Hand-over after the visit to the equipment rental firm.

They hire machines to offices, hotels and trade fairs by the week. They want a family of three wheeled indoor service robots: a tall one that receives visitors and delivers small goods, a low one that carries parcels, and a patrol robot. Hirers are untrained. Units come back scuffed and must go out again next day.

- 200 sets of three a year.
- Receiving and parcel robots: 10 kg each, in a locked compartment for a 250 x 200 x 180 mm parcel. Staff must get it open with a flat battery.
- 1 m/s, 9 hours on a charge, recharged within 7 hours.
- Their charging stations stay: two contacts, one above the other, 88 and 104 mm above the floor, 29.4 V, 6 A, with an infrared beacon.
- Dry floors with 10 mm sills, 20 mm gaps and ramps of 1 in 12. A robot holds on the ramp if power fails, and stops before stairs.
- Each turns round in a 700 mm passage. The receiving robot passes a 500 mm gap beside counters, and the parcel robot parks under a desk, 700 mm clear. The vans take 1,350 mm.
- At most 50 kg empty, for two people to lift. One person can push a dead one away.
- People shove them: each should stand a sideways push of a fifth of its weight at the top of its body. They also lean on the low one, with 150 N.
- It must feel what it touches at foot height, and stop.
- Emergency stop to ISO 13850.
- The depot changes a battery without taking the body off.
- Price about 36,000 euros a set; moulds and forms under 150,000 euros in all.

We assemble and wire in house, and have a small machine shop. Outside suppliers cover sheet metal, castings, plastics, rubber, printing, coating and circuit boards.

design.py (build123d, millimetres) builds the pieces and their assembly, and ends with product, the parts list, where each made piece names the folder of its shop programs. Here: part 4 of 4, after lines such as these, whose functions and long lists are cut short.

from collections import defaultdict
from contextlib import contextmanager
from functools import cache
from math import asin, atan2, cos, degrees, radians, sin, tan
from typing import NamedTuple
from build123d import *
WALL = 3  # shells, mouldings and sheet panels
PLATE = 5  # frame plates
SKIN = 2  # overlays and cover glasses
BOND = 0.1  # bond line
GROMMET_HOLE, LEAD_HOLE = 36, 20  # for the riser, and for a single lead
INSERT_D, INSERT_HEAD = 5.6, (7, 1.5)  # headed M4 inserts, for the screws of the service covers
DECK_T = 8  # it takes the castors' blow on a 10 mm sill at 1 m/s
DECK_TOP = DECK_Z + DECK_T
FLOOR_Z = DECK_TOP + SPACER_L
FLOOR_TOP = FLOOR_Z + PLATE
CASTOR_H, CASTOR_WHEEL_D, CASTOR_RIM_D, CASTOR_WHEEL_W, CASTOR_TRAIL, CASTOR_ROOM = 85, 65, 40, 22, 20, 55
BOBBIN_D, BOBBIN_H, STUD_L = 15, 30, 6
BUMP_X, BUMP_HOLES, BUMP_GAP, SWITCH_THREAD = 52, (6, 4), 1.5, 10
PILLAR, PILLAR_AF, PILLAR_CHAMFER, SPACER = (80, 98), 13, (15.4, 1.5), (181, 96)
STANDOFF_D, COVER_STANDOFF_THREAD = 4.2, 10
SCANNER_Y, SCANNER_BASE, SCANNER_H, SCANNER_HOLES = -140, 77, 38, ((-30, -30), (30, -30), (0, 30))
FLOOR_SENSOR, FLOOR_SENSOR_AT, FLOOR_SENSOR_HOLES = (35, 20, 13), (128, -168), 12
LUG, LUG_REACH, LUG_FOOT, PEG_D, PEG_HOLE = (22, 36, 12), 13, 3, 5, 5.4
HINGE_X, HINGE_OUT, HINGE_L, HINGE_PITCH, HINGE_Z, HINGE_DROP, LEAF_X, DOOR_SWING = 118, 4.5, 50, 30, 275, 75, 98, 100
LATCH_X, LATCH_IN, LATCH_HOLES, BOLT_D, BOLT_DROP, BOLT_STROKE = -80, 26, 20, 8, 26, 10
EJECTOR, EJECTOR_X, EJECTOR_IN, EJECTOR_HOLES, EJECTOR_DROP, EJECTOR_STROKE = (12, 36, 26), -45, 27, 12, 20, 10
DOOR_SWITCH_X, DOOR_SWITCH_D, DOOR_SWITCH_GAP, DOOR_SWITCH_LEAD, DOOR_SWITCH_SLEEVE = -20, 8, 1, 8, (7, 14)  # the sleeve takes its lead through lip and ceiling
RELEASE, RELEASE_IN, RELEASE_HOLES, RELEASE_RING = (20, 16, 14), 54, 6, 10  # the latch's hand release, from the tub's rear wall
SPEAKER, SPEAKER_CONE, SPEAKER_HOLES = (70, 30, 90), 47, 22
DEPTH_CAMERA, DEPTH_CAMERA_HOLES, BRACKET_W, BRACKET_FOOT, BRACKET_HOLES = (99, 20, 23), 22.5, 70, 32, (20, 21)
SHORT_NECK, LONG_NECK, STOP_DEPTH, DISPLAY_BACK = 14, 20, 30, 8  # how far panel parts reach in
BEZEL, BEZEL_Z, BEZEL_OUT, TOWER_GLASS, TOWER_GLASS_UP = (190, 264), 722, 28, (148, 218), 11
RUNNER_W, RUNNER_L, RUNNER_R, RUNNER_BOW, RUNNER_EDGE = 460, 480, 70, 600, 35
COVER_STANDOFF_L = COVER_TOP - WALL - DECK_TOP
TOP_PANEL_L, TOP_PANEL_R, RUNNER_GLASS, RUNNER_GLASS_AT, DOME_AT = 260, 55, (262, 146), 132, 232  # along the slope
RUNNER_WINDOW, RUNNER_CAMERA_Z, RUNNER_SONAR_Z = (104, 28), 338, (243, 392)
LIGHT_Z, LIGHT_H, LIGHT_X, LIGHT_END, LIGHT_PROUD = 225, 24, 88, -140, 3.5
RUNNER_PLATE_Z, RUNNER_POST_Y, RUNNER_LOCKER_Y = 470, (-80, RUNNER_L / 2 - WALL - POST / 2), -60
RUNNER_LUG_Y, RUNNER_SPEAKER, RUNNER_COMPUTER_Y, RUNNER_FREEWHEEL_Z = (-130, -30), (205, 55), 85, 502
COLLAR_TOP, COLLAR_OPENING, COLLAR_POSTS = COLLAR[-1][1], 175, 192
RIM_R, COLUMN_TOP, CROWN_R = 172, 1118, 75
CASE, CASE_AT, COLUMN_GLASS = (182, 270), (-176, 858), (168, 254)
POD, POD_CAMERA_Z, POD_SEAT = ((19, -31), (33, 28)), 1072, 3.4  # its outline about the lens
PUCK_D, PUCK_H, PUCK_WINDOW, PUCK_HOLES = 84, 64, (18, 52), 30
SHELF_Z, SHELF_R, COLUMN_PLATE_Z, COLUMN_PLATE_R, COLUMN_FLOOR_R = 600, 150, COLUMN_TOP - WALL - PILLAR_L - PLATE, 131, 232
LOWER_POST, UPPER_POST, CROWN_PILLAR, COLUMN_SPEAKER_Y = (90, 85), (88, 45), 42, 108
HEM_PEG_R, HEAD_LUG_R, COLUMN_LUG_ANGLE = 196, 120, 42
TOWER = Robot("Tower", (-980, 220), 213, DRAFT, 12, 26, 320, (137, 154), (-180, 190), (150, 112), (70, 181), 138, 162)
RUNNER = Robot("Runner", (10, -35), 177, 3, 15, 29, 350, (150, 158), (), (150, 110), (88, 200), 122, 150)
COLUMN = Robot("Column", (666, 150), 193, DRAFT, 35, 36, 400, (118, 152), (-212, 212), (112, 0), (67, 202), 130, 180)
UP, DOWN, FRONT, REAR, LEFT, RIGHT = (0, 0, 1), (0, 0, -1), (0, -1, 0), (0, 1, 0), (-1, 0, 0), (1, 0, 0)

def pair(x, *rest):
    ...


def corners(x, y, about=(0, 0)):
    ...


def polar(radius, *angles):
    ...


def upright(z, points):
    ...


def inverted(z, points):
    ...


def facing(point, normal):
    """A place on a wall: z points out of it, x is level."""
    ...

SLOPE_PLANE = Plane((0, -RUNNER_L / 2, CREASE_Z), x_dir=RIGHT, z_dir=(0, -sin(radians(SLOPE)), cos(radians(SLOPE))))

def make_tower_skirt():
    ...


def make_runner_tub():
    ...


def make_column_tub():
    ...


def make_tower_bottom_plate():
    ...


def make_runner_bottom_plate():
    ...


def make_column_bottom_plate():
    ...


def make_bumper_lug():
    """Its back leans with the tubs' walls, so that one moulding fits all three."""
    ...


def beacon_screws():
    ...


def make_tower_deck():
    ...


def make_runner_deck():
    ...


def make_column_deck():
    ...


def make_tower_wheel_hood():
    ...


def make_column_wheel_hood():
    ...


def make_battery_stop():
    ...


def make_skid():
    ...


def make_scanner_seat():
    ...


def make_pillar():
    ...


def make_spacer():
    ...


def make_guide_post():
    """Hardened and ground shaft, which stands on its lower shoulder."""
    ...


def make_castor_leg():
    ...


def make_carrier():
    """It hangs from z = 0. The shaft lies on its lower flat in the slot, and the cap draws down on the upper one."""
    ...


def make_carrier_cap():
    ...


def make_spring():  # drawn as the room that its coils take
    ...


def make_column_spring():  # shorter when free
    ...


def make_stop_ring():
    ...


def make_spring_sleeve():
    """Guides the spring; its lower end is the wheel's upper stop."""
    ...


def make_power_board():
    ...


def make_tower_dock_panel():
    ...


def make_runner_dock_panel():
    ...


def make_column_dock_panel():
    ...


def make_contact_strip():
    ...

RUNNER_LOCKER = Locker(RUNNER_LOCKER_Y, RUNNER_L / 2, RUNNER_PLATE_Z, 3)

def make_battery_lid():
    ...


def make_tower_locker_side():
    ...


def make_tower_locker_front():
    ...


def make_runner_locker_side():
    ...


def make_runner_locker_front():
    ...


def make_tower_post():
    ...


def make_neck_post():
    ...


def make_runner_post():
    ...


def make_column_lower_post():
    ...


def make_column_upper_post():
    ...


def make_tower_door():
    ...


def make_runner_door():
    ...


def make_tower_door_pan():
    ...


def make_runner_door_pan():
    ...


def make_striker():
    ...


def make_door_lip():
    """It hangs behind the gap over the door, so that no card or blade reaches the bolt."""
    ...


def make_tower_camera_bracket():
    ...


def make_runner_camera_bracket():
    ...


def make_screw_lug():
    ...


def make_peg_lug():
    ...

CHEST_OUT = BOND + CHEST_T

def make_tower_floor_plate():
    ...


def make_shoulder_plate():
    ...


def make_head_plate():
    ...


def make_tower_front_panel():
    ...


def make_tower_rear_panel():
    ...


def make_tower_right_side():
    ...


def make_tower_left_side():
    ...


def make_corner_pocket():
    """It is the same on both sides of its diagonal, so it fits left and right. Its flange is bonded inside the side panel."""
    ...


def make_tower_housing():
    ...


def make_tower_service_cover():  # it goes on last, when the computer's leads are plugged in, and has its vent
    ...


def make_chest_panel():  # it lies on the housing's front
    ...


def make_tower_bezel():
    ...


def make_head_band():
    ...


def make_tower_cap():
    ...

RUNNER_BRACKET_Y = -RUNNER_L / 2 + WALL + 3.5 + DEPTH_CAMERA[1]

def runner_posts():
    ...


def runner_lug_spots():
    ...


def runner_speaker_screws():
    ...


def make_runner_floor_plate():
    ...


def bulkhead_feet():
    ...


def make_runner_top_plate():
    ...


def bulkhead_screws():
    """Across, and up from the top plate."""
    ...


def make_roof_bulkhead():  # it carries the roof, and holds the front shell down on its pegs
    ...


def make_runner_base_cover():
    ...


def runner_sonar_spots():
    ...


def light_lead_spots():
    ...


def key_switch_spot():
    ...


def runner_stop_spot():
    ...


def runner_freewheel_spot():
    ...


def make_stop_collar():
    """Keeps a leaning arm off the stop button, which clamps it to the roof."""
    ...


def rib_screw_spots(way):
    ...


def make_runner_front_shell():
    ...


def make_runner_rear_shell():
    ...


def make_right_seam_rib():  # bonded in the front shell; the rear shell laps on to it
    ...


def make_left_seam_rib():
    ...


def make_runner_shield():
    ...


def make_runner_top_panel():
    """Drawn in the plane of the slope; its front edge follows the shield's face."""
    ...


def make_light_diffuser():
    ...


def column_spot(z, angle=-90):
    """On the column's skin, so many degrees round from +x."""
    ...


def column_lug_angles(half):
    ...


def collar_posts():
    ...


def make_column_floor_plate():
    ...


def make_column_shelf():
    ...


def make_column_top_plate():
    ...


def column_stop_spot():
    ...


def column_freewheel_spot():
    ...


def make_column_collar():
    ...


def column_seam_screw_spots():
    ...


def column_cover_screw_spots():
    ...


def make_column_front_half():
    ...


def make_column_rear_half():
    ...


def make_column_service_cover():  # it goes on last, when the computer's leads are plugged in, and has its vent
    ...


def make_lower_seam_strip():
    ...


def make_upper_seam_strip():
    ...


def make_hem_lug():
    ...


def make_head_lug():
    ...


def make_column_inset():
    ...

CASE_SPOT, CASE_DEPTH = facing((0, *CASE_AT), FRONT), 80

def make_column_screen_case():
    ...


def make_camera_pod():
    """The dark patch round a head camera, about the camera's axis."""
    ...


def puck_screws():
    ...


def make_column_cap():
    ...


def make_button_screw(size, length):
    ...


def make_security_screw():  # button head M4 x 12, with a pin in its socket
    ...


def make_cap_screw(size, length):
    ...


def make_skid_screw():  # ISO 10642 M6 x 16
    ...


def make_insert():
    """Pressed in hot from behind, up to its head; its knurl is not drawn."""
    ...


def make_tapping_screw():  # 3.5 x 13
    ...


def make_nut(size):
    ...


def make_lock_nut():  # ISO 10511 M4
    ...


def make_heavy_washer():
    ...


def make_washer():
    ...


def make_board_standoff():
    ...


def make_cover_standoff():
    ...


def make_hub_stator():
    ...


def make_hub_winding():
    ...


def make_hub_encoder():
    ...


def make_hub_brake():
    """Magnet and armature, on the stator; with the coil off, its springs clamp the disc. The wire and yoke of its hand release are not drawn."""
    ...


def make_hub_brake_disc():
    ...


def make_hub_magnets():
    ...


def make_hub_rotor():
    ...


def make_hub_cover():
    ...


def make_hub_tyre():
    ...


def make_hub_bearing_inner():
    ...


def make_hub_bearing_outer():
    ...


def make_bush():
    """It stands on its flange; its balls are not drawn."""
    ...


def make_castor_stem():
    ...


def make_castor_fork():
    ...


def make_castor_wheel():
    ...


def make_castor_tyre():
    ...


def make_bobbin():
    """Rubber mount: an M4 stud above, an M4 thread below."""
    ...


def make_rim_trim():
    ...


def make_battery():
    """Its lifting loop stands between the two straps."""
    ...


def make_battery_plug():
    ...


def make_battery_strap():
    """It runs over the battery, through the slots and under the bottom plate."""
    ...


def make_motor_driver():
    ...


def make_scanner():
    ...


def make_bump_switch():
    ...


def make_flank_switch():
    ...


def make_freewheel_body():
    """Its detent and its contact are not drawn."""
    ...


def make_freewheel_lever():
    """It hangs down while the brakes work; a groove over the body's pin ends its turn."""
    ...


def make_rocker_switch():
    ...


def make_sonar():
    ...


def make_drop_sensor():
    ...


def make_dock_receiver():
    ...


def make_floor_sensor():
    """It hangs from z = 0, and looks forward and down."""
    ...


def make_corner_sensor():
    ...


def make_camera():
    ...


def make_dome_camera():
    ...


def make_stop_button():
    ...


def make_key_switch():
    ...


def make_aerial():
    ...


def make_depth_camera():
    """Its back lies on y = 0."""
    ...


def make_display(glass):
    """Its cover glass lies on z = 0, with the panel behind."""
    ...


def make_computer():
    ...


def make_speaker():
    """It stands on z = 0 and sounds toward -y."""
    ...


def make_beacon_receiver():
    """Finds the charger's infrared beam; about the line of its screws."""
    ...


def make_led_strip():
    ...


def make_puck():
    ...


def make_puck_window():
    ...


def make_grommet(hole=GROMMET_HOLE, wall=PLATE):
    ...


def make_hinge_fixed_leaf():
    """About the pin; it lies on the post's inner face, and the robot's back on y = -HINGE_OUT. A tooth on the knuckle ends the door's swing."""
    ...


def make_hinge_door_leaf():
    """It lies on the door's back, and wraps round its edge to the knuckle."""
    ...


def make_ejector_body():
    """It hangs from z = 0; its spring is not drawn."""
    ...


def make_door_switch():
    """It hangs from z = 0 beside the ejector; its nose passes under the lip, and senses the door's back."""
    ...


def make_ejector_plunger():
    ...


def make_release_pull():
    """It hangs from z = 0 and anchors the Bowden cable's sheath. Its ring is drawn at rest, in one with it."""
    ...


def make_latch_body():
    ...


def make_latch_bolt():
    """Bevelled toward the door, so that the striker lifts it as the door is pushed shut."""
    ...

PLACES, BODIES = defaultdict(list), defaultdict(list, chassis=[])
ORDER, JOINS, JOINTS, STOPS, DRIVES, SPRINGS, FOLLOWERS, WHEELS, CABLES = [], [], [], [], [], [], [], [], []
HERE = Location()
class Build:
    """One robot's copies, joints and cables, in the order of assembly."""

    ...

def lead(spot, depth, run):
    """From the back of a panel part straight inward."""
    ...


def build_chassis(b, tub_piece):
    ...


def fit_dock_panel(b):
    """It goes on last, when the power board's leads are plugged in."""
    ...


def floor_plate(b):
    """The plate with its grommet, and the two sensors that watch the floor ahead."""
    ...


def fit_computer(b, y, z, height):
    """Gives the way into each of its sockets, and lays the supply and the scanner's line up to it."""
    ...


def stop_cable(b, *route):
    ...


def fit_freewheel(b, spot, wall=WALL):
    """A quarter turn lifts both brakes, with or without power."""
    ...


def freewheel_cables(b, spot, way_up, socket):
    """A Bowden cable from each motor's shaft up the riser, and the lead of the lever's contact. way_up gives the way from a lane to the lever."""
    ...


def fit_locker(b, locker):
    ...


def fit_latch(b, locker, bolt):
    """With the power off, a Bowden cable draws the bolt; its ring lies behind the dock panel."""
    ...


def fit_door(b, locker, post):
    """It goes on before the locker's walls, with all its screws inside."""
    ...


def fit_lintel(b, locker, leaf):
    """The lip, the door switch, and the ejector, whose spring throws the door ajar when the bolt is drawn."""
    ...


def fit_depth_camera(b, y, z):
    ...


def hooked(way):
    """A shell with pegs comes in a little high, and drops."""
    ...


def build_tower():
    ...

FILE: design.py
def build_runner():
    b, locker, top = Build(RUNNER), RUNNER_LOCKER, RUNNER_PLATE_Z + PLATE
    build_chassis(b, "Runner tub")
    speaker = Location((*RUNNER_SPEAKER, FLOOR_TOP), (0, 0, 90))
    with b.group("floor"):
        floor_plate(b)
        posts = b.put("Runner post", upright(FLOOR_TOP, runner_posts()))
        b.screw("M6x16", inverted(FLOOR_Z, runner_posts()))
        b.put("Speaker", speaker)
        b.screw("M4x12", inverted(FLOOR_Z, runner_speaker_screws()))
    b.screw("M6x16", upright(FLOOR_TOP, corners(*SPACER)))
    bolt, leaf = fit_door(b, locker, posts[2])
    camera = fit_depth_camera(b, RUNNER_BRACKET_Y, RUNNER_CAMERA_Z)
    fit_locker(b, locker)
    with b.group("top"):
        b.put("Runner top plate", Pos(0, 0, RUNNER_PLATE_Z))
        b.put("Grommet", Pos(*RUNNER.riser, RUNNER_PLATE_Z))
        fit_lintel(b, locker, leaf)
        b.put("Roof bulkhead", Pos(0, 0, top))
        b.screw("M4x8", upright(top + WALL, bulkhead_feet()))
    b.screw("M6x16", upright(top, runner_posts()))
    socket = fit_computer(b, RUNNER_COMPUTER_Y, top, 553)
    latch_lead = fit_latch(b, locker, bolt)

    slope = SLOPE_PLANE.location * Pos(0, 0, BOND)
    display, dome = slope * Pos(0, RUNNER_GLASS_AT), slope * Pos(0, DOME_AT, SKIN)
    sonars = [spot * Pos(0, 0, BOND + SKIN) for spot in runner_sonar_spots()]
    with b.group("front", path=hooked(FRONT)):
        shell = b.put("Runner front shell")
        for spot in runner_lug_spots():
            b.put("Peg lug", spot, REAR, to=shell)
        b.put("Runner shield", way=FRONT, to=shell)
        b.put("Runner top panel", slope, to=shell)
        b.put("Runner display", display, to=shell)
        for side in (-1, 1):
            for piece in ("LED strip", "Light diffuser"):
                b.put(piece, Location((0, 0, LIGHT_Z), (0, 90 - side * 90, 0)), (side * 0.6, -0.8, 0), to=shell)
        b.through_wall("Sonar", sonars, 12, WALL + BOND + SKIN + 0.07)
        b.through_wall("Dome camera", [dome], 16, WALL + BOND + SKIN)
        b.through_wall("Key switch", [key_switch_spot()], 16)
        for hand in ("Left", "Right"):
            b.put(f"{hand} seam rib", way=REAR, to=shell)
    b.put("Tapping screw", [facing((x, WALL, top + z), REAR) for x, z in bulkhead_screws()], travel=20)
    with b.group("rear", REAR):
        b.put("Runner rear shell")
        b.put("Stop collar", runner_stop_spot())
        b.through_wall("Stop button", [runner_stop_spot() * Pos(0, 0, WALL)], 16, 2 * WALL)
        fit_freewheel(b, runner_freewheel_spot())
    b.security_screws(locker.screw_spots(RUNNER_L / 2, REAR))
    b.put("Tapping screw", rib_screw_spots(LEFT) + rib_screw_spots(RIGHT), travel=20)
    fit_dock_panel(b)

    def up_the_front(x, number, z=380):
        return (x, -122, z), (x, -122, 497), (x / 2, -45, 548), *socket(number, 548)
    b.cable(4, *camera, *up_the_front(74, 6))
    for side, low, high, light in zip((-1, 1), sonars, sonars[2:], light_lead_spots()):
        start, bend = lead(low, SHORT_NECK, 9)
        b.cable(2.5, start, bend, (side * 55, bend.position.Y, RUNNER_SONAR_Z[0]), *up_the_front(side * 60, 5 if side > 0 else 2))
        b.cable(2.5, *lead(high, SHORT_NECK, 20), *up_the_front(side * 50, 5 if side > 0 else 2, 420))
        b.cable(2.5, *lead(light, -BOND, 30), *up_the_front(side * 90, 7 if side > 0 else 1))
    b.cable(5, *lead(display, DISPLAY_BACK, 22), (-7, -45, 545), *socket(3, 545))
    b.cable(4, *lead(dome, LONG_NECK, 12), *socket(4, 558))
    b.cable(3, *lead(key_switch_spot(), LONG_NECK, 14), (-140, -30, 510), (-70, -10, 548), *socket(0, 548))
    b.cable(3, *[speaker * Pos(0, SPEAKER[1] / 2 + run, 70) for run in (0, 35)], *b.riser("a", 350, 545), *socket(12, 545))
    beacon_y = beacon_screws()[0][1] + 7
    b.cable(2.5, (0, beacon_y, DECK_TOP + 5), (0, beacon_y + 12, DECK_TOP + 5), (88, beacon_y + 12, DECK_TOP + 7), *b.over_deck("b", 88, 545), *socket(14, 545))
    b.cable(3, latch_lead, (*latch_lead[:2], 540), *socket(8, 548))
    stop_cable(b, *lead(runner_stop_spot(), STOP_DEPTH - WALL, 50), *b.riser("stop", 510))
    b.cable(3, *[locker.door_switch * Pos(0, 0, z) for z in (DOOR_SWITCH_SLEEVE[1], 78)], *socket(9, 548))
    freewheel_cables(b, runner_freewheel_spot(), lambda lane: [*b.riser(lane, 500), Pos(0, 55) * Pos(*b.riser(lane, 500))], [(25, 160, 548), *socket(11, 548)])


def build_column():
    b, shelf, top = Build(COLUMN), SHELF_Z + PLATE, COLUMN_PLATE_Z + PLATE
    build_chassis(b, "Column tub")
    with b.group("floor"):
        floor_plate(b)
        b.put("Column lower post", upright(FLOOR_TOP, corners(*LOWER_POST)))
        b.put("Spacer", upright(FLOOR_TOP, collar_posts()))
        b.screw("M6x16", inverted(FLOOR_Z, corners(*LOWER_POST) + collar_posts()))
    b.screw("M6x16", upright(FLOOR_TOP, corners(*SPACER)))
    b.put("Column collar")
    b.screw_on_washer(upright(COLLAR_TOP, collar_posts()))
    with b.group("shelf"):
        b.put("Column shelf", Pos(0, 0, SHELF_Z))
        b.put("Grommet", Pos(*COLUMN.riser, SHELF_Z))
        b.put("Column upper post", upright(shelf, corners(*UPPER_POST)))
        b.screw("M6x16", inverted(SHELF_Z, corners(*UPPER_POST)))
    b.screw("M6x16", upright(shelf, corners(*LOWER_POST)))
    socket = fit_computer(b, 0, shelf, 700)
    speaker = Location((0, COLUMN_SPEAKER_Y, COLUMN_PLATE_Z), (180, 0, 0))
    with b.group("head frame"):
        b.put("Column top plate", Pos(0, 0, COLUMN_PLATE_Z))
        b.put("Grommet", Pos(0, 0, COLUMN_PLATE_Z))
        b.put("Pillar", upright(top, corners(CROWN_PILLAR, CROWN_PILLAR)))
        b.screw("M6x16", inverted(COLUMN_PLATE_Z, corners(CROWN_PILLAR, CROWN_PILLAR)))
        b.put("Speaker", speaker)
        b.screw("M4x12", upright(top, pair(SPEAKER_HOLES, COLUMN_SPEAKER_Y)))
    b.screw("M6x16", upright(top, corners(*UPPER_POST)))

    display, freewheel, stop = CASE_SPOT * Pos(0, 0, -SKIN), column_freewheel_spot() * Pos(0, 0, 0.05), column_stop_spot() * Pos(0, 0, 0.03)
    for half, name, way in ((-1, "front", FRONT), (1, "rear", REAR)):
        turns = [Rot(0, 0, angle) for angle in column_lug_angles(half)]
        with b.group(f"{name} half", path=hooked(way)):
            shell = b.put(f"Column {name} half")
            b.put("Hem lug", [turn * Pos(HEM_PEG_R, 0, COLLAR_TOP) for turn in turns], (0, -half, 0), to=shell)
            b.put("Head lug", [turn * Pos(HEAD_LUG_R, 0, top) for turn in turns], (0, -half, 0), to=shell)
            if half < 0:
                b.put("Column inset", way=FRONT, to=shell)
                case = b.put("Column screen case", way=FRONT, to=shell)
                b.put("Column display", display, to=case)
                for piece in ("Lower seam strip", "Upper seam strip"):
                    b.put(piece, [HERE, Rot(0, 0, 180)], REAR, to=shell)
                b.through_wall("Stop button", [stop], 16, WALL + 0.52)
            else:
                b.inserts(column_cover_screw_spots(), shell)
                fit_freewheel(b, freewheel, WALL + 0.7)
        b.screw("M4x8", [turn * Pos(HEAD_LUG_R, 0, top + LUG_FOOT) for turn in turns])
    b.put("Tapping screw", column_seam_screw_spots(), travel=20)
    cameras = []
    for angle in (-90, 0, 90, 180):
        cameras.append(column_spot(POD_CAMERA_Z, angle) * Pos(0, 0, POD_SEAT))
        b.put("Camera pod", column_spot(POD_CAMERA_Z, angle), travel=100)
        b.through_wall("Camera", cameras[-1:], 16, POD_SEAT + WALL + 0.47)
    with b.group("cap"):
        b.put("Column cap")
        b.step(b.copies("Puck", Pos(0, 0, COLUMN_TOP)) + b.copies("Puck window", Pos(0, 0, COLUMN_TOP + PUCK_WINDOW[0])))
        b.screw("M4x10", inverted(COLUMN_TOP - WALL, puck_screws()))
    b.screw_on_washer(upright(COLUMN_TOP, corners(CROWN_PILLAR, CROWN_PILLAR)))
    b.put("Column service cover", way=REAR)
    b.security_screws(column_cover_screw_spots(), WALL + 0.02)
    fit_dock_panel(b)

    for spot, (x, y), number in zip(cameras, polar(10, -90, 0, 90, 180), (4, 6, 11, 1)):
        b.cable(4, *lead(spot, LONG_NECK, 25), (x, y, 1070), (x, y, 800), *socket(number, 720))
    b.cable(7, (0, 0, COLUMN_TOP), (0, 0, 800), *socket(9, 720))
    b.cable(5, *lead(display, DISPLAY_BACK, 70), *socket(3, 720))
    b.cable(3, *[speaker * Pos(0, SPEAKER[1] / 2 + run, 70) for run in (0, 30)], *socket(10, 720))
    stop_cable(b, *[stop * Pos(8 + run, 0, -22) for run in (0, 30)], *b.riser("stop", 640))
    freewheel_cables(b, freewheel, lambda lane: [*b.riser(lane, 630), Pos(0, 60) * Pos(*b.riser(lane, 665))], socket(12, 720))


def copies(piece, shape):
    return [spot * shape for spot in PLACES[piece]]


SHEET, BAR, STEEL = "aluminium 5052-H32", "aluminium 6061-T6", "mild steel S235"
WHITE, WHITE_PAINT, BLACK, GREY = "#e6e2d6 plastic", "#e6e2d6 paint", "#131315 plastic", "#66635e plastic"
SILVER, DARK_SILVER, ALUMINIUM, BLACK_POWDER, GLASS = "#b8b8b6 paint", "#80807e paint", "aluminium", "#1c1c1e paint", "#24262a plastic"
HUB_MOTOR = "6.5 inch brushless servo hub motor 24 V 6 A (18 A peak), 6 N m, with spring-applied brake 24 V 8 W, 3 N m, with cable hand release, 4096-count encoder and temperature sensor, IP65"
STEM_CASTOR = "swivel castor, 65 mm wheel with elastic rubber tyre 65 Shore A, M10 stem, 50 kg"
FREEWHEEL = "quarter-turn freewheel lever for two Bowden cables, with detent and position contact 24 V 1 A, M16 neck"
LATCH = "solenoid slam latch 12 V 0.6 A with keyed, bevelled bolt, spring return, position switch and eye for a release cable"
HINGE = "wrap-around cabinet hinge 50 mm with riveted pin and 100 degree stop"
DOOR_EJECTOR = "spring door ejector, 4 N, 10 mm stroke"
PUCK = "16-line 3D laser scanner 12 V 8 W, Ethernet"


def made(folder, material, finish):
    return {"folder": folder, "material": material, "finish": finish}


def bought(name, material, finish, grams, *threads):
    return {"bought": name, "material": material, "finish": finish, "grams": grams, **({"threads": list(threads)} if threads else {})}


def thread(male, d, pitch, start, end):
    return {"male": male, "d": d, "pitch": pitch, "from": list(start), "to": list(end)}


def neck(d, length):
    return thread(True, d, 1, (0, 0, 0), (0, 0, -length))


def tapped(d, points, depth):
    return [thread(False, d, {3: 0.5, 4: 0.7}[d], (x, y, 0), (x, y, depth)) for x, y in points]


if __name__ == "__main__":
    build_tower()
    build_runner()
    build_column()
    assembly = Compound(children=[
        *copies("Tower skirt", make_tower_skirt()),  # Tower skirt
        *copies("Tower bottom plate", make_tower_bottom_plate()),  # Tower bottom plate
        *copies("Tower deck", make_tower_deck()),  # Tower deck
        *copies("Tower dock panel", make_tower_dock_panel()),  # Tower dock panel
        *copies("Tower floor plate", make_tower_floor_plate()),  # Tower floor plate
        *copies("Tower post", make_tower_post()),  # Tower post
        *copies("Tower camera bracket", make_tower_camera_bracket()),  # Tower camera bracket
        *copies("Tower locker side", make_tower_locker_side()),  # Tower locker side
        *copies("Tower locker front", make_tower_locker_front()),  # Tower locker front
        *copies("Shoulder plate", make_shoulder_plate()),  # Shoulder plate
        *copies("Neck post", make_neck_post()),  # Neck post
        *copies("Head plate", make_head_plate()),  # Head plate
        *copies("Tower left side", make_tower_left_side()),  # Tower left side
        *copies("Tower right side", make_tower_right_side()),  # Tower right side
        *copies("Corner pocket", make_corner_pocket()),  # Corner pocket
        *copies("Tower front panel", make_tower_front_panel()),  # Tower front panel
        *copies("Tower rear panel", make_tower_rear_panel()),  # Tower rear panel
        *copies("Tower door", make_tower_door()),  # Tower door
        *copies("Tower door pan", make_tower_door_pan()),  # Tower door pan
        *copies("Tower housing", make_tower_housing()),  # Tower housing
        *copies("Chest panel", make_chest_panel()),  # Chest panel
        *copies("Tower bezel", make_tower_bezel()),  # Tower bezel
        *copies("Head band", make_head_band()),  # Head band
        *copies("Tower cap", make_tower_cap()),  # Tower cap
        *copies("Tower service cover", make_tower_service_cover()),  # Tower service cover
        *copies("Tower wheel hood", make_tower_wheel_hood()),  # Tower wheel hood
        *copies("Runner tub", make_runner_tub()),  # Runner tub
        *copies("Runner bottom plate", make_runner_bottom_plate()),  # Runner bottom plate
        *copies("Runner deck", make_runner_deck()),  # Runner deck
        *copies("Runner dock panel", make_runner_dock_panel()),  # Runner dock panel
        *copies("Runner base cover", make_runner_base_cover()),  # Runner base cover
        *copies("Runner floor plate", make_runner_floor_plate()),  # Runner floor plate
        *copies("Runner post", make_runner_post()),  # Runner post
        *copies("Runner camera bracket", make_runner_camera_bracket()),  # Runner camera bracket
        *copies("Runner locker side", make_runner_locker_side()),  # Runner locker side
        *copies("Runner locker front", make_runner_locker_front()),  # Runner locker front
        *copies("Runner top plate", make_runner_top_plate()),  # Runner top plate
        *copies("Runner front shell", make_runner_front_shell()),  # Runner front shell
        *copies("Runner rear shell", make_runner_rear_shell()),  # Runner rear shell
        *copies("Left seam rib", make_left_seam_rib()),  # Left seam rib
        *copies("Right seam rib", make_right_seam_rib()),  # Right seam rib
        *copies("Roof bulkhead", make_roof_bulkhead()),  # Roof bulkhead
        *copies("Runner door", make_runner_door()),  # Runner door
        *copies("Runner door pan", make_runner_door_pan()),  # Runner door pan
        *copies("Runner shield", make_runner_shield()),  # Runner shield
        *copies("Runner top panel", make_runner_top_panel()),  # Runner top panel
        *copies("Light diffuser", make_light_diffuser()),  # Light diffuser
        *copies("Stop collar", make_stop_collar()),  # Stop collar
        *copies("Column tub", make_column_tub()),  # Column tub
        *copies("Column bottom plate", make_column_bottom_plate()),  # Column bottom plate
        *copies("Column deck", make_column_deck()),  # Column deck
        *copies("Column dock panel", make_column_dock_panel()),  # Column dock panel
        *copies("Column floor plate", make_column_floor_plate()),  # Column floor plate
        *copies("Column collar", make_column_collar()),  # Column collar
        *copies("Column lower post", make_column_lower_post()),  # Column lower post
        *copies("Column shelf", make_column_shelf()),  # Column shelf
        *copies("Column upper post", make_column_upper_post()),  # Column upper post
        *copies("Column top plate", make_column_top_plate()),  # Column top plate
        *copies("Column front half", make_column_front_half()),  # Column front half
        *copies("Column rear half", make_column_rear_half()),  # Column rear half
        *copies("Hem lug", make_hem_lug()),  # Hem lug
        *copies("Head lug", make_head_lug()),  # Head lug
        *copies("Column inset", make_column_inset()),  # Column inset
        *copies("Column screen case", make_column_screen_case()),  # Column screen case
        *copies("Camera pod", make_camera_pod()),  # Camera pod
        *copies("Column cap", make_column_cap()),  # Column cap
        *copies("Column service cover", make_column_service_cover()),  # Column service cover
        *copies("Lower seam strip", make_lower_seam_strip()),  # Lower seam strip
        *copies("Upper seam strip", make_upper_seam_strip()),  # Upper seam strip
        *copies("Column wheel hood", make_column_wheel_hood()),  # Column wheel hood
        *copies("Column spring", make_column_spring()),  # Column spring
        *copies("Guide post", make_guide_post()),  # Guide post
        *copies("Pillar", make_pillar()),  # Pillar
        *copies("Spacer", make_spacer()),  # Spacer
        *copies("Castor leg", make_castor_leg()),  # Castor leg
        *copies("Carrier", make_carrier()),  # Carrier
        *copies("Carrier cap", make_carrier_cap()),  # Carrier cap
        *copies("Spring", make_spring()),  # Spring
        *copies("Spring sleeve", make_spring_sleeve()),  # Spring sleeve
        *copies("Stop ring", make_stop_ring()),  # Stop ring
        *copies("Scanner seat", make_scanner_seat()),  # Scanner seat
        *copies("Power board", make_power_board()),  # Power board
        *copies("Contact strip", make_contact_strip()),  # Contact strip
        *copies("Screw lug", make_screw_lug()),  # Screw lug
        *copies("Peg lug", make_peg_lug()),  # Peg lug
        *copies("Bumper lug", make_bumper_lug()),  # Bumper lug
        *copies("Striker", make_striker()),  # Striker
        *copies("Door lip", make_door_lip()),  # Door lip
        *copies("Battery stop", make_battery_stop()),  # Battery stop
        *copies("Battery lid", make_battery_lid()),  # Battery lid
        *copies("Skid", make_skid()),  # Skid
        *copies("Hub stator", make_hub_stator()),  # Hub stator
        *copies("Hub winding", make_hub_winding()),  # Hub winding
        *copies("Hub encoder", make_hub_encoder()),  # Hub encoder
        *copies("Hub brake", make_hub_brake()),  # Hub brake
        *copies("Hub brake disc", make_hub_brake_disc()),  # Hub brake disc
        *copies("Hub bearing inner", make_hub_bearing_inner()),  # Hub bearing inner
        *copies("Hub bearing outer", make_hub_bearing_outer()),  # Hub bearing outer
        *copies("Hub rotor", make_hub_rotor()),  # Hub rotor
        *copies("Hub magnets", make_hub_magnets()),  # Hub magnets
        *copies("Hub cover", make_hub_cover()),  # Hub cover
        *copies("Hub tyre", make_hub_tyre()),  # Hub tyre
        *copies("Bush", make_bush()),  # Bush
        *copies("Castor stem", make_castor_stem()),  # Castor stem
        *copies("Castor fork", make_castor_fork()),  # Castor fork
        *copies("Castor wheel", make_castor_wheel()),  # Castor wheel
        *copies("Castor tyre", make_castor_tyre()),  # Castor tyre
        *copies("Bobbin", make_bobbin()),  # Bobbin
        *copies("Rim trim", make_rim_trim()),  # Rim trim
        *copies("Battery", make_battery()),  # Battery
        *copies("Battery plug", make_battery_plug()),  # Battery plug
        *copies("Battery strap", make_battery_strap()),  # Battery strap
        *copies("Motor driver", make_motor_driver()),  # Motor driver
        *copies("Scanner", make_scanner()),  # Scanner
        *copies("Bump switch", make_bump_switch()),  # Bump switch
        *copies("Flank switch", make_flank_switch()),  # Flank switch
        *copies("Drop sensor", make_drop_sensor()),  # Drop sensor
        *copies("Floor sensor", make_floor_sensor()),  # Floor sensor
        *copies("Dock receiver", make_dock_receiver()),  # Dock receiver
        *copies("Sonar", make_sonar()),  # Sonar
        *copies("Corner sensor", make_corner_sensor()),  # Corner sensor
        *copies("Camera", make_camera()),  # Camera
        *copies("Dome camera", make_dome_camera()),  # Dome camera
        *copies("Depth camera", make_depth_camera()),  # Depth camera
        *copies("Puck", make_puck()),  # Puck
        *copies("Puck window", make_puck_window()),  # Puck window
        *copies("Beacon receiver", make_beacon_receiver()),  # Beacon receiver
        *copies("Aerial", make_aerial()),  # Aerial
        *copies("Computer", make_computer()),  # Computer
        *copies("Tower display", make_display(TOWER_GLASS)),  # Tower display
        *copies("Runner display", make_display(RUNNER_GLASS)),  # Runner display
        *copies("Column display", make_display(COLUMN_GLASS)),  # Column display
        *copies("Speaker", make_speaker()),  # Speaker
        *copies("LED strip", make_led_strip()),  # LED strip
        *copies("Stop button", make_stop_button()),  # Stop button
        *copies("Key switch", make_key_switch()),  # Key switch
        *copies("Rocker switch", make_rocker_switch()),  # Rocker switch
        *copies("Latch body", make_latch_body()),  # Latch body
        *copies("Latch bolt", make_latch_bolt()),  # Latch bolt
        *copies("Hinge fixed leaf", make_hinge_fixed_leaf()),  # Hinge fixed leaf
        *copies("Hinge door leaf", make_hinge_door_leaf()),  # Hinge door leaf
        *copies("Ejector body", make_ejector_body()),  # Ejector body
        *copies("Ejector plunger", make_ejector_plunger()),  # Ejector plunger
        *copies("Release pull", make_release_pull()),  # Release pull
        *copies("Door switch", make_door_switch()),  # Door switch
        *copies("Freewheel body", make_freewheel_body()),  # Freewheel body
        *copies("Freewheel lever", make_freewheel_lever()),  # Freewheel lever
        *copies("Grommet", make_grommet()),  # Grommet
        *copies("Deck grommet", make_grommet(wall=DECK_T)),  # Deck grommet
        *copies("Lead grommet", make_grommet(LEAD_HOLE, WALL + CHEST_OUT)),  # Lead grommet
        *copies("Washer", make_washer()),  # Washer
        *copies("Heavy washer", make_heavy_washer()),  # Heavy washer
        *copies("Insert", make_insert()),  # Insert
        *copies("Board standoff", make_board_standoff()),  # Board standoff
        *copies("Cover standoff", make_cover_standoff()),  # Cover standoff
        *copies("Panel nut M12", make_nut(12)),  # Panel nut M12
        *copies("Panel nut M16", make_nut(16)),  # Panel nut M16

        *copies("Nut M4", make_lock_nut()),  # Nut M4
        *copies("Clamp screw", make_cap_screw(6, 20)),  # Clamp screw
        *copies("Bush screw", make_cap_screw(4, 10)),  # Bush screw
        *copies("Skid screw", make_skid_screw()),  # Skid screw
        *copies("Security screw", make_security_screw()),  # Security screw
        *copies("Tapping screw", make_tapping_screw()),  # Tapping screw
        *copies("Screw M3x6", make_button_screw(3, 6)),  # Screw M3x6
        *copies("Screw M3x8", make_button_screw(3, 8)),  # Screw M3x8
        *copies("Screw M3x10", make_button_screw(3, 10)),  # Screw M3x10
        *copies("Screw M3x14", make_button_screw(3, 14)),  # Screw M3x14
        *copies("Screw M3x16", make_button_screw(3, 16)),  # Screw M3x16
        *copies("Screw M3x20", make_button_screw(3, 20)),  # Screw M3x20
        *copies("Screw M4x8", make_button_screw(4, 8)),  # Screw M4x8
        *copies("Screw M4x10", make_button_screw(4, 10)),  # Screw M4x10
        *copies("Screw M4x12", make_button_screw(4, 12)),  # Screw M4x12
        *copies("Screw M4x16", make_button_screw(4, 16)),  # Screw M4x16
        *copies("Screw M5x16", make_button_screw(5, 16)),  # Screw M5x16
        *copies("Screw M6x16", make_button_screw(6, 16)),  # Screw M6x16
        *copies("Screw M6x20", make_button_screw(6, 20)),  # Screw M6x20
    ])

    SWIVELS = [joint["name"] for joint in JOINTS if joint["name"].endswith("swivel")]
    product = {
        "name": "Three indoor service robots: Tower, Runner and Column",
        "yearly": 200,
        "pieces": {
            "Tower skirt": made("tower_skirt", "ABS", BLACK),
            "Tower bottom plate": made("tower_bottom_plate", STEEL, "zinc steel"),
            "Tower deck": made("tower_deck", BAR, BLACK_POWDER),
            "Tower dock panel": made("tower_dock_panel", "PA12", BLACK),
            "Tower floor plate": made("tower_floor_plate", SHEET, ALUMINIUM),
            "Tower post": made("tower_post", BAR, ALUMINIUM),
            "Tower camera bracket": made("tower_camera_bracket", SHEET, BLACK_POWDER),
            "Tower locker side": made("tower_locker_side", "ABS", GREY),
            "Tower locker front": made("tower_locker_front", "ABS", GREY),
            "Shoulder plate": made("shoulder_plate", SHEET, ALUMINIUM),
            "Neck post": made("neck_post", "aluminium 6063-T6", ALUMINIUM),
            "Head plate": made("head_plate", SHEET, ALUMINIUM),
            "Tower left side": made("tower_left_side", "ABS", WHITE),
            "Tower right side": made("tower_right_side", "ABS", WHITE),
            "Corner pocket": made("corner_pocket", "ABS", WHITE),
            "Tower front panel": made("tower_front_panel", SHEET, WHITE_PAINT),
            "Tower rear panel": made("tower_rear_panel", SHEET, WHITE_PAINT),
            "Tower door": made("tower_door", SHEET, WHITE_PAINT),
            "Tower door pan": made("tower_door_pan", SHEET, WHITE_PAINT),
            "Tower housing": made("tower_housing", "ABS", WHITE),
            "Chest panel": made("chest_panel", SHEET, WHITE_PAINT),
            "Tower bezel": made("tower_bezel", "ABS", WHITE),
            "Head band": made("head_band", "acrylic", BLACK),
            "Tower cap": made("tower_cap", "ABS", WHITE),
            "Tower service cover": made("tower_service_cover", SHEET, WHITE_PAINT),
            "Tower wheel hood": made("tower_wheel_hood", "ABS", BLACK),
            "Runner tub": made("runner_tub", "ABS", GREY),
            "Runner bottom plate": made("runner_bottom_plate", SHEET, ALUMINIUM),
            "Runner deck": made("runner_deck", BAR, BLACK_POWDER),
            "Runner dock panel": made("runner_dock_panel", "PA12", BLACK),
            "Runner base cover": made("runner_base_cover", "ABS", WHITE),
            "Runner floor plate": made("runner_floor_plate", SHEET, ALUMINIUM),
            "Runner post": made("runner_post", BAR, ALUMINIUM),
            "Runner camera bracket": made("runner_camera_bracket", SHEET, BLACK_POWDER),
            "Runner locker side": made("runner_locker_side", "ABS", GREY),
            "Runner locker front": made("runner_locker_front", "ABS", GREY),
            "Runner top plate": made("runner_top_plate", SHEET, ALUMINIUM),
            "Runner front shell": made("runner_front_shell", "ABS", WHITE),
            "Runner rear shell": made("runner_rear_shell", "ABS", WHITE),
            "Left seam rib": made("left_seam_rib", "PA12", WHITE),
            "Right seam rib": made("right_seam_rib", "PA12", WHITE),
            "Roof bulkhead": made("roof_bulkhead", SHEET, ALUMINIUM),
            "Runner door": made("runner_door", SHEET, WHITE_PAINT),
            "Runner door pan": made("runner_door_pan", SHEET, WHITE_PAINT),
            "Runner shield": made("runner_shield", "acrylic", BLACK),
            "Runner top panel": made("runner_top_panel", "acrylic", BLACK),
            "Light diffuser": made("light_diffuser", "resin", "#7ab8ff plastic"),
            "Stop collar": made("stop_collar", "PA12", "yellow plastic"),
            "Column tub": made("column_tub", "ABS", DARK_SILVER),
            "Column bottom plate": made("column_bottom_plate", STEEL, "zinc steel"),
            "Column deck": made("column_deck", BAR, BLACK_POWDER),
            "Column dock panel": made("column_dock_panel", "PA12", BLACK),
            "Column floor plate": made("column_floor_plate", SHEET, BLACK_POWDER),
            "Column collar": made("column_collar", "ABS", SILVER),
            "Column lower post": made("column_lower_post", "aluminium 6063-T6", ALUMINIUM),
            "Column shelf": made("column_shelf", SHEET, ALUMINIUM),
            "Column upper post": made("column_upper_post", "aluminium 6063-T6", ALUMINIUM),
            "Column top plate": made("column_top_plate", SHEET, ALUMINIUM),
            "Column front half": made("column_front_half", "ABS", WHITE),
            "Column rear half": made("column_rear_half", "ABS", WHITE),
            "Hem lug": made("hem_lug", "ABS", WHITE),
            "Head lug": made("head_lug", "ABS", WHITE),
            "Column inset": made("column_inset", "ABS", BLACK),
            "Column screen case": made("column_screen_case", "ABS", BLACK),
            "Camera pod": made("camera_pod", "ABS", BLACK),
            "Column cap": made("column_cap", "ABS", WHITE),
            "Column service cover": made("column_service_cover", "ABS", WHITE),
            "Lower seam strip": made("lower_seam_strip", "PA12", WHITE),
            "Upper seam strip": made("upper_seam_strip", "PA12", WHITE),
            "Column wheel hood": made("column_wheel_hood", "ABS", BLACK),
            "Column spring": made("column_spring", "spring steel", "zinc steel"),
            "Guide post": made("guide_post", "hardened shaft steel", "steel"),
            "Pillar": made("pillar", BAR, ALUMINIUM),
            "Spacer": made("spacer", BAR, BLACK_POWDER),
            "Castor leg": made("castor_leg", BAR, ALUMINIUM),
            "Carrier": made("carrier", BAR, ALUMINIUM),
            "Carrier cap": made("carrier_cap", BAR, ALUMINIUM),
            "Spring": made("spring", "spring steel", "zinc steel"),
            "Spring sleeve": made("spring_sleeve", "acetal (POM)", WHITE),
            "Stop ring": made("stop_ring", "rubber NBR", "black rubber"),
            "Scanner seat": made("scanner_seat", SHEET, BLACK_POWDER),
            "Power board": made("power_board", "FR4", "green plastic"),
            "Contact strip": made("contact_strip", "brass C260", "nickel"),
            "Screw lug": made("screw_lug", "ABS", WHITE),
            "Peg lug": made("peg_lug", "ABS", WHITE),
            "Bumper lug": made("bumper_lug", "ABS", BLACK),
            "Striker": made("striker", SHEET, ALUMINIUM),
            "Door lip": made("door_lip", SHEET, ALUMINIUM),
            "Battery stop": made("battery_stop", SHEET, ALUMINIUM),
            "Battery lid": made("battery_lid", SHEET, ALUMINIUM),
            "Skid": made("skid", "acetal (POM)", BLACK),
            "Hub stator": bought(HUB_MOTOR, "steel", "zinc steel", 1150),
            "Hub winding": bought(HUB_MOTOR, "copper", "copper", 480),
            "Hub encoder": bought(HUB_MOTOR, "FR4", "green plastic", 15),
            "Hub brake": bought(HUB_MOTOR, "steel", "zinc steel", 370),
            "Hub brake disc": bought(HUB_MOTOR, "steel", "steel", 50),
            "Hub bearing inner": bought(HUB_MOTOR, "steel", "steel", 17),
            "Hub bearing outer": bought(HUB_MOTOR, "steel", "steel", 22),
            "Hub rotor": bought(HUB_MOTOR, "steel", "black paint", 950),
            "Hub magnets": bought(HUB_MOTOR, "steel", "nickel", 240),
            "Hub cover": bought(HUB_MOTOR, "aluminium", "black paint", 160),
            "Hub tyre": bought(HUB_MOTOR, "rubber", "black rubber", 480),
            "Bush": bought("flanged linear ball bushing LMH12L, 12 x 21 x 57, sealed", "steel", "steel", 82),
            "Castor stem": bought(STEM_CASTOR, "steel", "zinc steel", 70, thread(True, 10, 1.5, (0, 0, CASTOR_H), (0, 0, CASTOR_H + 15))),
            "Castor fork": bought(STEM_CASTOR, "steel", "zinc steel", 105),
            "Castor wheel": bought(STEM_CASTOR, "PA6", "grey plastic", 30),
            "Castor tyre": bought(STEM_CASTOR, "rubber", "grey rubber", 52),
            "Bobbin": bought("rubber bobbin mount 15 x 30, 40 Shore A, 1.3 N/mm in shear, M4 stud and thread", "rubber", "black rubber", 11,
                             thread(True, 4, 0.7, (0, 0, BOBBIN_H), (0, 0, BOBBIN_H + STUD_L)), *tapped(4, [(0, 0)], STUD_L)),
            "Rim trim": bought("self-adhesive U edge trim 6 x 8 for 3 mm sheet, bright", "PVC", "chrome", 55),
            "Battery": bought("lithium-ion battery pack 25.9 V 20.8 Ah, 40 A, with BMS protection, fuse and thermistor, lifting loop and XT60 socket", "PVC", "#1f6fd0 plastic", 4000),
            "Battery plug": bought("right-angle XT60 plug 60 A", "PA6", "yellow plastic", 10),
            "Battery strap": bought("webbing cinch strap 25 mm", "fabric", "dark grey fabric", 15),
            "Motor driver": bought("two-channel brushless servo driver 24 V, 15 A (30 A peak) a channel, RS-485, 24 V enable input", "aluminium", "#23408e paint", 450),
            "Scanner": bought("2D laser scanner 5 V 2 W, 25 m, Ethernet", "PC", BLACK, 190, *tapped(3, SCANNER_HOLES, 8)),
            "Bump switch": bought("plunger switch 24 V 1 A, normally closed, 2 N, opens at 1 mm of its 17 mm travel", "PA6", BLACK, 12, *tapped(3, pair(*BUMP_HOLES), -SWITCH_THREAD)),
            "Flank switch": bought("plunger switch 24 V 1 A, normally closed, 2 N, opens at 1 mm of its 10 mm travel", "PA6", BLACK, 10, *tapped(3, pair(*BUMP_HOLES), -SWITCH_THREAD)),
            "Drop sensor": bought("infrared drop sensor 5 V, M12 barrel", "PC", BLACK, 8, neck(12, SHORT_NECK)),
            "Floor sensor": bought("time-of-flight floor sensor 5 V, 2 m, I2C", "PC", BLACK, 10, *tapped(3, pair(FLOOR_SENSOR_HOLES, 0), -7)),
            "Dock receiver": bought("infrared docking receiver 5 V, M12 barrel", "PC", BLACK, 8, neck(12, SHORT_NECK)),
            "Sonar": bought("ultrasonic sensor 5 V, M12 barrel", "aluminium", "#45453f paint", 8, neck(12, SHORT_NECK)),
            "Corner sensor": bought("time-of-flight ranging sensor 5 V, M12 neck", "PC", "#8b8b88 plastic", 25, neck(12, SHORT_NECK)),
            "Camera": bought("fisheye USB camera 5 V 1 W, M16 neck", "aluminium", "#08080a paint", 25, neck(16, LONG_NECK)),
            "Dome camera": bought("dome USB camera 5 V 1 W, M16 neck", "PC", BLACK, 30, neck(16, LONG_NECK)),
            "Depth camera": bought("stereo depth camera 5 V 3 W, USB", "aluminium", "#0c0c10 paint", 72, *[thread(False, 3, 0.5, p, (p[0], -9, 0)) for p in pair(DEPTH_CAMERA_HOLES, 0, 0)]),
            "Puck": bought(PUCK, "aluminium", "#d9d6cc paint", 470, *tapped(4, puck_screws(), 8)),
            "Puck window": bought(PUCK, "PC", "#17507e plastic", 30),
            "Beacon receiver": bought("infrared docking receiver 5 V", "PC", BLACK, 15, *tapped(3, [(x, 0) for x, _ in beacon_screws()], 6.5)),
            "Aerial": bought("Wi-Fi and 4G stub aerial, M12 stud", "ABS", WHITE, 40, neck(12, SHORT_NECK)),
            "Computer": bought("embedded computer 12 V 25 W with fan, radios, amplifier and I/O", "aluminium", "#2c2c30 paint", 700),
            "Tower display": bought("touch display 5 V 4 W, cover glass 148 x 218", "glass", GLASS, 330),
            "Runner display": bought("touch display 5 V 5 W, cover glass 262 x 146", "glass", GLASS, 380),
            "Column display": bought("touch display 5 V 5 W, cover glass 168 x 254", "glass", GLASS, 420),
            "Speaker": bought("boxed loudspeaker 4 ohm 5 W", "ABS", BLACK, 140, *tapped(4, pair(SPEAKER_HOLES, 0), 9)),
            "LED strip": bought("flexible blue LED strip 5 V 1 W, self-adhesive", "silicone", "#4aa0ff plastic", 4),
            "Stop button": bought("latching emergency stop button 16 mm, two normally closed contacts 24 V 3 A", "PA6", "#c0281e plastic", 25, neck(16, STOP_DEPTH)),
            "Key switch": bought("key switch 16 mm with key, 24 V 1 A", "zinc", "#45453f paint", 35, neck(16, LONG_NECK)),
            "Rocker switch": {"bought": "SWITCH rocker"},
            "Latch body": bought(LATCH, "steel", "zinc steel", 110),
            "Latch bolt": bought(LATCH, "steel", "steel", 25),
            "Hinge fixed leaf": bought(HINGE, "stainless steel", "stainless steel", 35),
            "Hinge door leaf": bought(HINGE, "stainless steel", "stainless steel", 27),
            "Ejector body": bought(DOOR_EJECTOR, "PA6", BLACK, 10, *tapped(3, [(0, y) for y, in pair(EJECTOR_HOLES)], -SWITCH_THREAD)),
            "Ejector plunger": bought(DOOR_EJECTOR, "acetal (POM)", BLACK, 2),
            "Release pull": bought("ring pull for a 4 mm Bowden cable, with sheath anchor", "zinc", "zinc steel", 28, *tapped(3, pair(RELEASE_HOLES, 0), -SWITCH_THREAD)),
            "Door switch": bought("inductive proximity switch 12 V, 3 mm on aluminium", "PA6", BLACK, 20, *tapped(3, [(0, y) for y, in pair(EJECTOR_HOLES)], -SWITCH_THREAD)),
            "Freewheel body": bought(FREEWHEEL, "zinc", "zinc steel", 50, neck(16, STOP_DEPTH)),
            "Freewheel lever": bought(FREEWHEEL, "zinc", "yellow paint", 55),
            "Grommet": bought("rubber grommet for a 36 mm hole in 5 mm plate", "rubber", "black rubber", 4),
            "Deck grommet": bought("rubber grommet for a 36 mm hole in 8 mm plate", "rubber", "black rubber", 5),
            "Lead grommet": bought("rubber grommet for a 20 mm hole", "rubber", "black rubber", 2),
            "Washer": bought("ISO 7093 large washer M6", "steel", "zinc steel", 3),
            "Heavy washer": bought("DIN 7349 heavy washer M6", "steel", "zinc steel", 4.6),
            "Insert": bought("headed, knurled heat-set insert M4 for 3 mm plastic", "brass", "brass", 0.6, thread(False, 4, 0.7, (0, 0, 0.2 - WALL), (0, 0, INSERT_HEAD[1]))),
            "Board standoff": {"bought": "STANDOFF M3x16"},
            "Cover standoff": bought("hexagon spacer M4 x 20, male and female", "steel", "zinc steel", 6, thread(True, 4, 0.7, (0, 0, 0), (0, 0, -STUD_L)),
                                     thread(False, 4, 0.7, (0, 0, COVER_STANDOFF_L), (0, 0, COVER_STANDOFF_L - COVER_STANDOFF_THREAD))),
            "Panel nut M12": {"bought": "ISO4035 M12x1"},
            "Panel nut M16": {"bought": "ISO4035 M16x1"},
            "Nut M4": {"bought": "ISO10511 M4"},
            "Clamp screw": {"bought": "ISO4762 M6x20"},
            "Bush screw": {"bought": "ISO4762 M4x10"},
            "Skid screw": {"bought": "ISO10642 M6x16"},
            "Security screw": bought("pin-Torx security button screw M4 x 12", "stainless steel", "stainless steel", 1.6, thread(True, 4, 0.7, (0, 0, 0), (0, 0, -12))),
            "Tapping screw": {"bought": "TAPPING 3.5x13"},
            # Machine screws and castor stems are locked by a nylon patch on the thread
            **{piece: {"bought": "ISO7380 " + piece.split()[1]} for piece in PLACES if piece.startswith("Screw M")},
        },
        "bodies": dict(BODIES),
        "joins": JOINS,
        "joints": JOINTS,
        "stops": STOPS,
        "springs": SPRINGS,
        "followers": FOLLOWERS,
        "drives": DRIVES,
        "rolls": {"along": FRONT, "wheels": WHEELS},
        "tools": [{"on": f"{robot.name} floor plate-1", "at": [*robot.at, FLOOR_TOP], "payload_kg": 10} for robot in (TOWER, RUNNER)],
        "carries": [{"on": [f"{robot.name} floor plate-1"], "newtons": 100} for robot in (TOWER, RUNNER)],
        # Rails, in each robot:
        #   25.9 V from the battery (40 A) through F1 (30 A) and two stop relays in series to the motor driver, which feeds each hub motor
        #     (6 A, 18 A peak) and reads its encoder and temperature sensor by the lead through its shaft. A resistor across the second
        #     relay charges the driver first; the controller reads the voltage behind each relay, and does not start with one welded
        #   25.9 V through F2 (5 A) and the rocker switch to the 12 V converter, and through the stop button's two contacts: one feeds
        #     the first relay and the driver's enable input, the other the second relay and both brakes (0.35 A each, by the bus lead
        #     and the motor leads). The button cuts the drives and lets the brakes on at once, whatever the controller does; so does
        #     any loss of power. The brakes hold 69 N, against 42 N for the laden tower on a ramp of 1 in 12. The computer stays on
        #   29.4 V, 6 A from the two charging strips through F3 (10 A) and a diode to the battery; the controller senses contact
        #   12 V, 5 A from the power board up the riser, with RS-485, to the computer; its outputs feed latch, door switch, puck and speakers
        #   5 V, 0.3 A from a switching regulator on the power board for its controller, the bump switches, drop and floor sensors and the dock receiver
        #   5 V, 3 A from the computer's sockets for display, cameras, scanner, sonars, corner sensors, beacon receiver, key switch and lights
        # The controller holds the speed to 1 m/s, and brakes at 1 m/s2, within the floor sensors' reach; backward, and within 0.5 m
        #   of what scanner, sonars or cameras see, it holds it to 0.15 m/s, from which it stops within the bumper's stroke
        #   In turns there, it holds the tub's rim to 0.05 m/s. Held up by a sill, it backs off and takes a run at 0.15 m/s
        # The freewheel lever lifts both brakes by Bowden cables and needs no power. The computer reads its contact, the door switch and
        #   the latch's switch, and drives only with the lever down, the door shut and the bolt shot
        "cables": CABLES,  # each is drawn as one round lead with all its cores, without its plugs, ties and service loop
        "order": ORDER,
        "show": [{"light": True, "seconds": 0.3},
                 {"move": {"roll": 900}, "seconds": 2},
                 {"move": {"tower latch": BOLT_STROKE, "runner latch": BOLT_STROKE}, "seconds": 0.3},
                 {"move": {"tower door": DOOR_SWING, "runner door": DOOR_SWING}, "seconds": 1},
                 {"move": {"tower door": 0, "runner door": 0}, "seconds": 1},
                 {"move": {"tower latch": 0, "runner latch": 0}, "seconds": 0.3},
                 {"move": {"roll": 820, **{swivel: 180 for swivel in SWIVELS}}, "seconds": 0.5},
                 {"move": {"roll": 0}, "seconds": 2}],
        "spec": {"grams": 110000, "volts": 25.9, "run_hours": 9},
    }
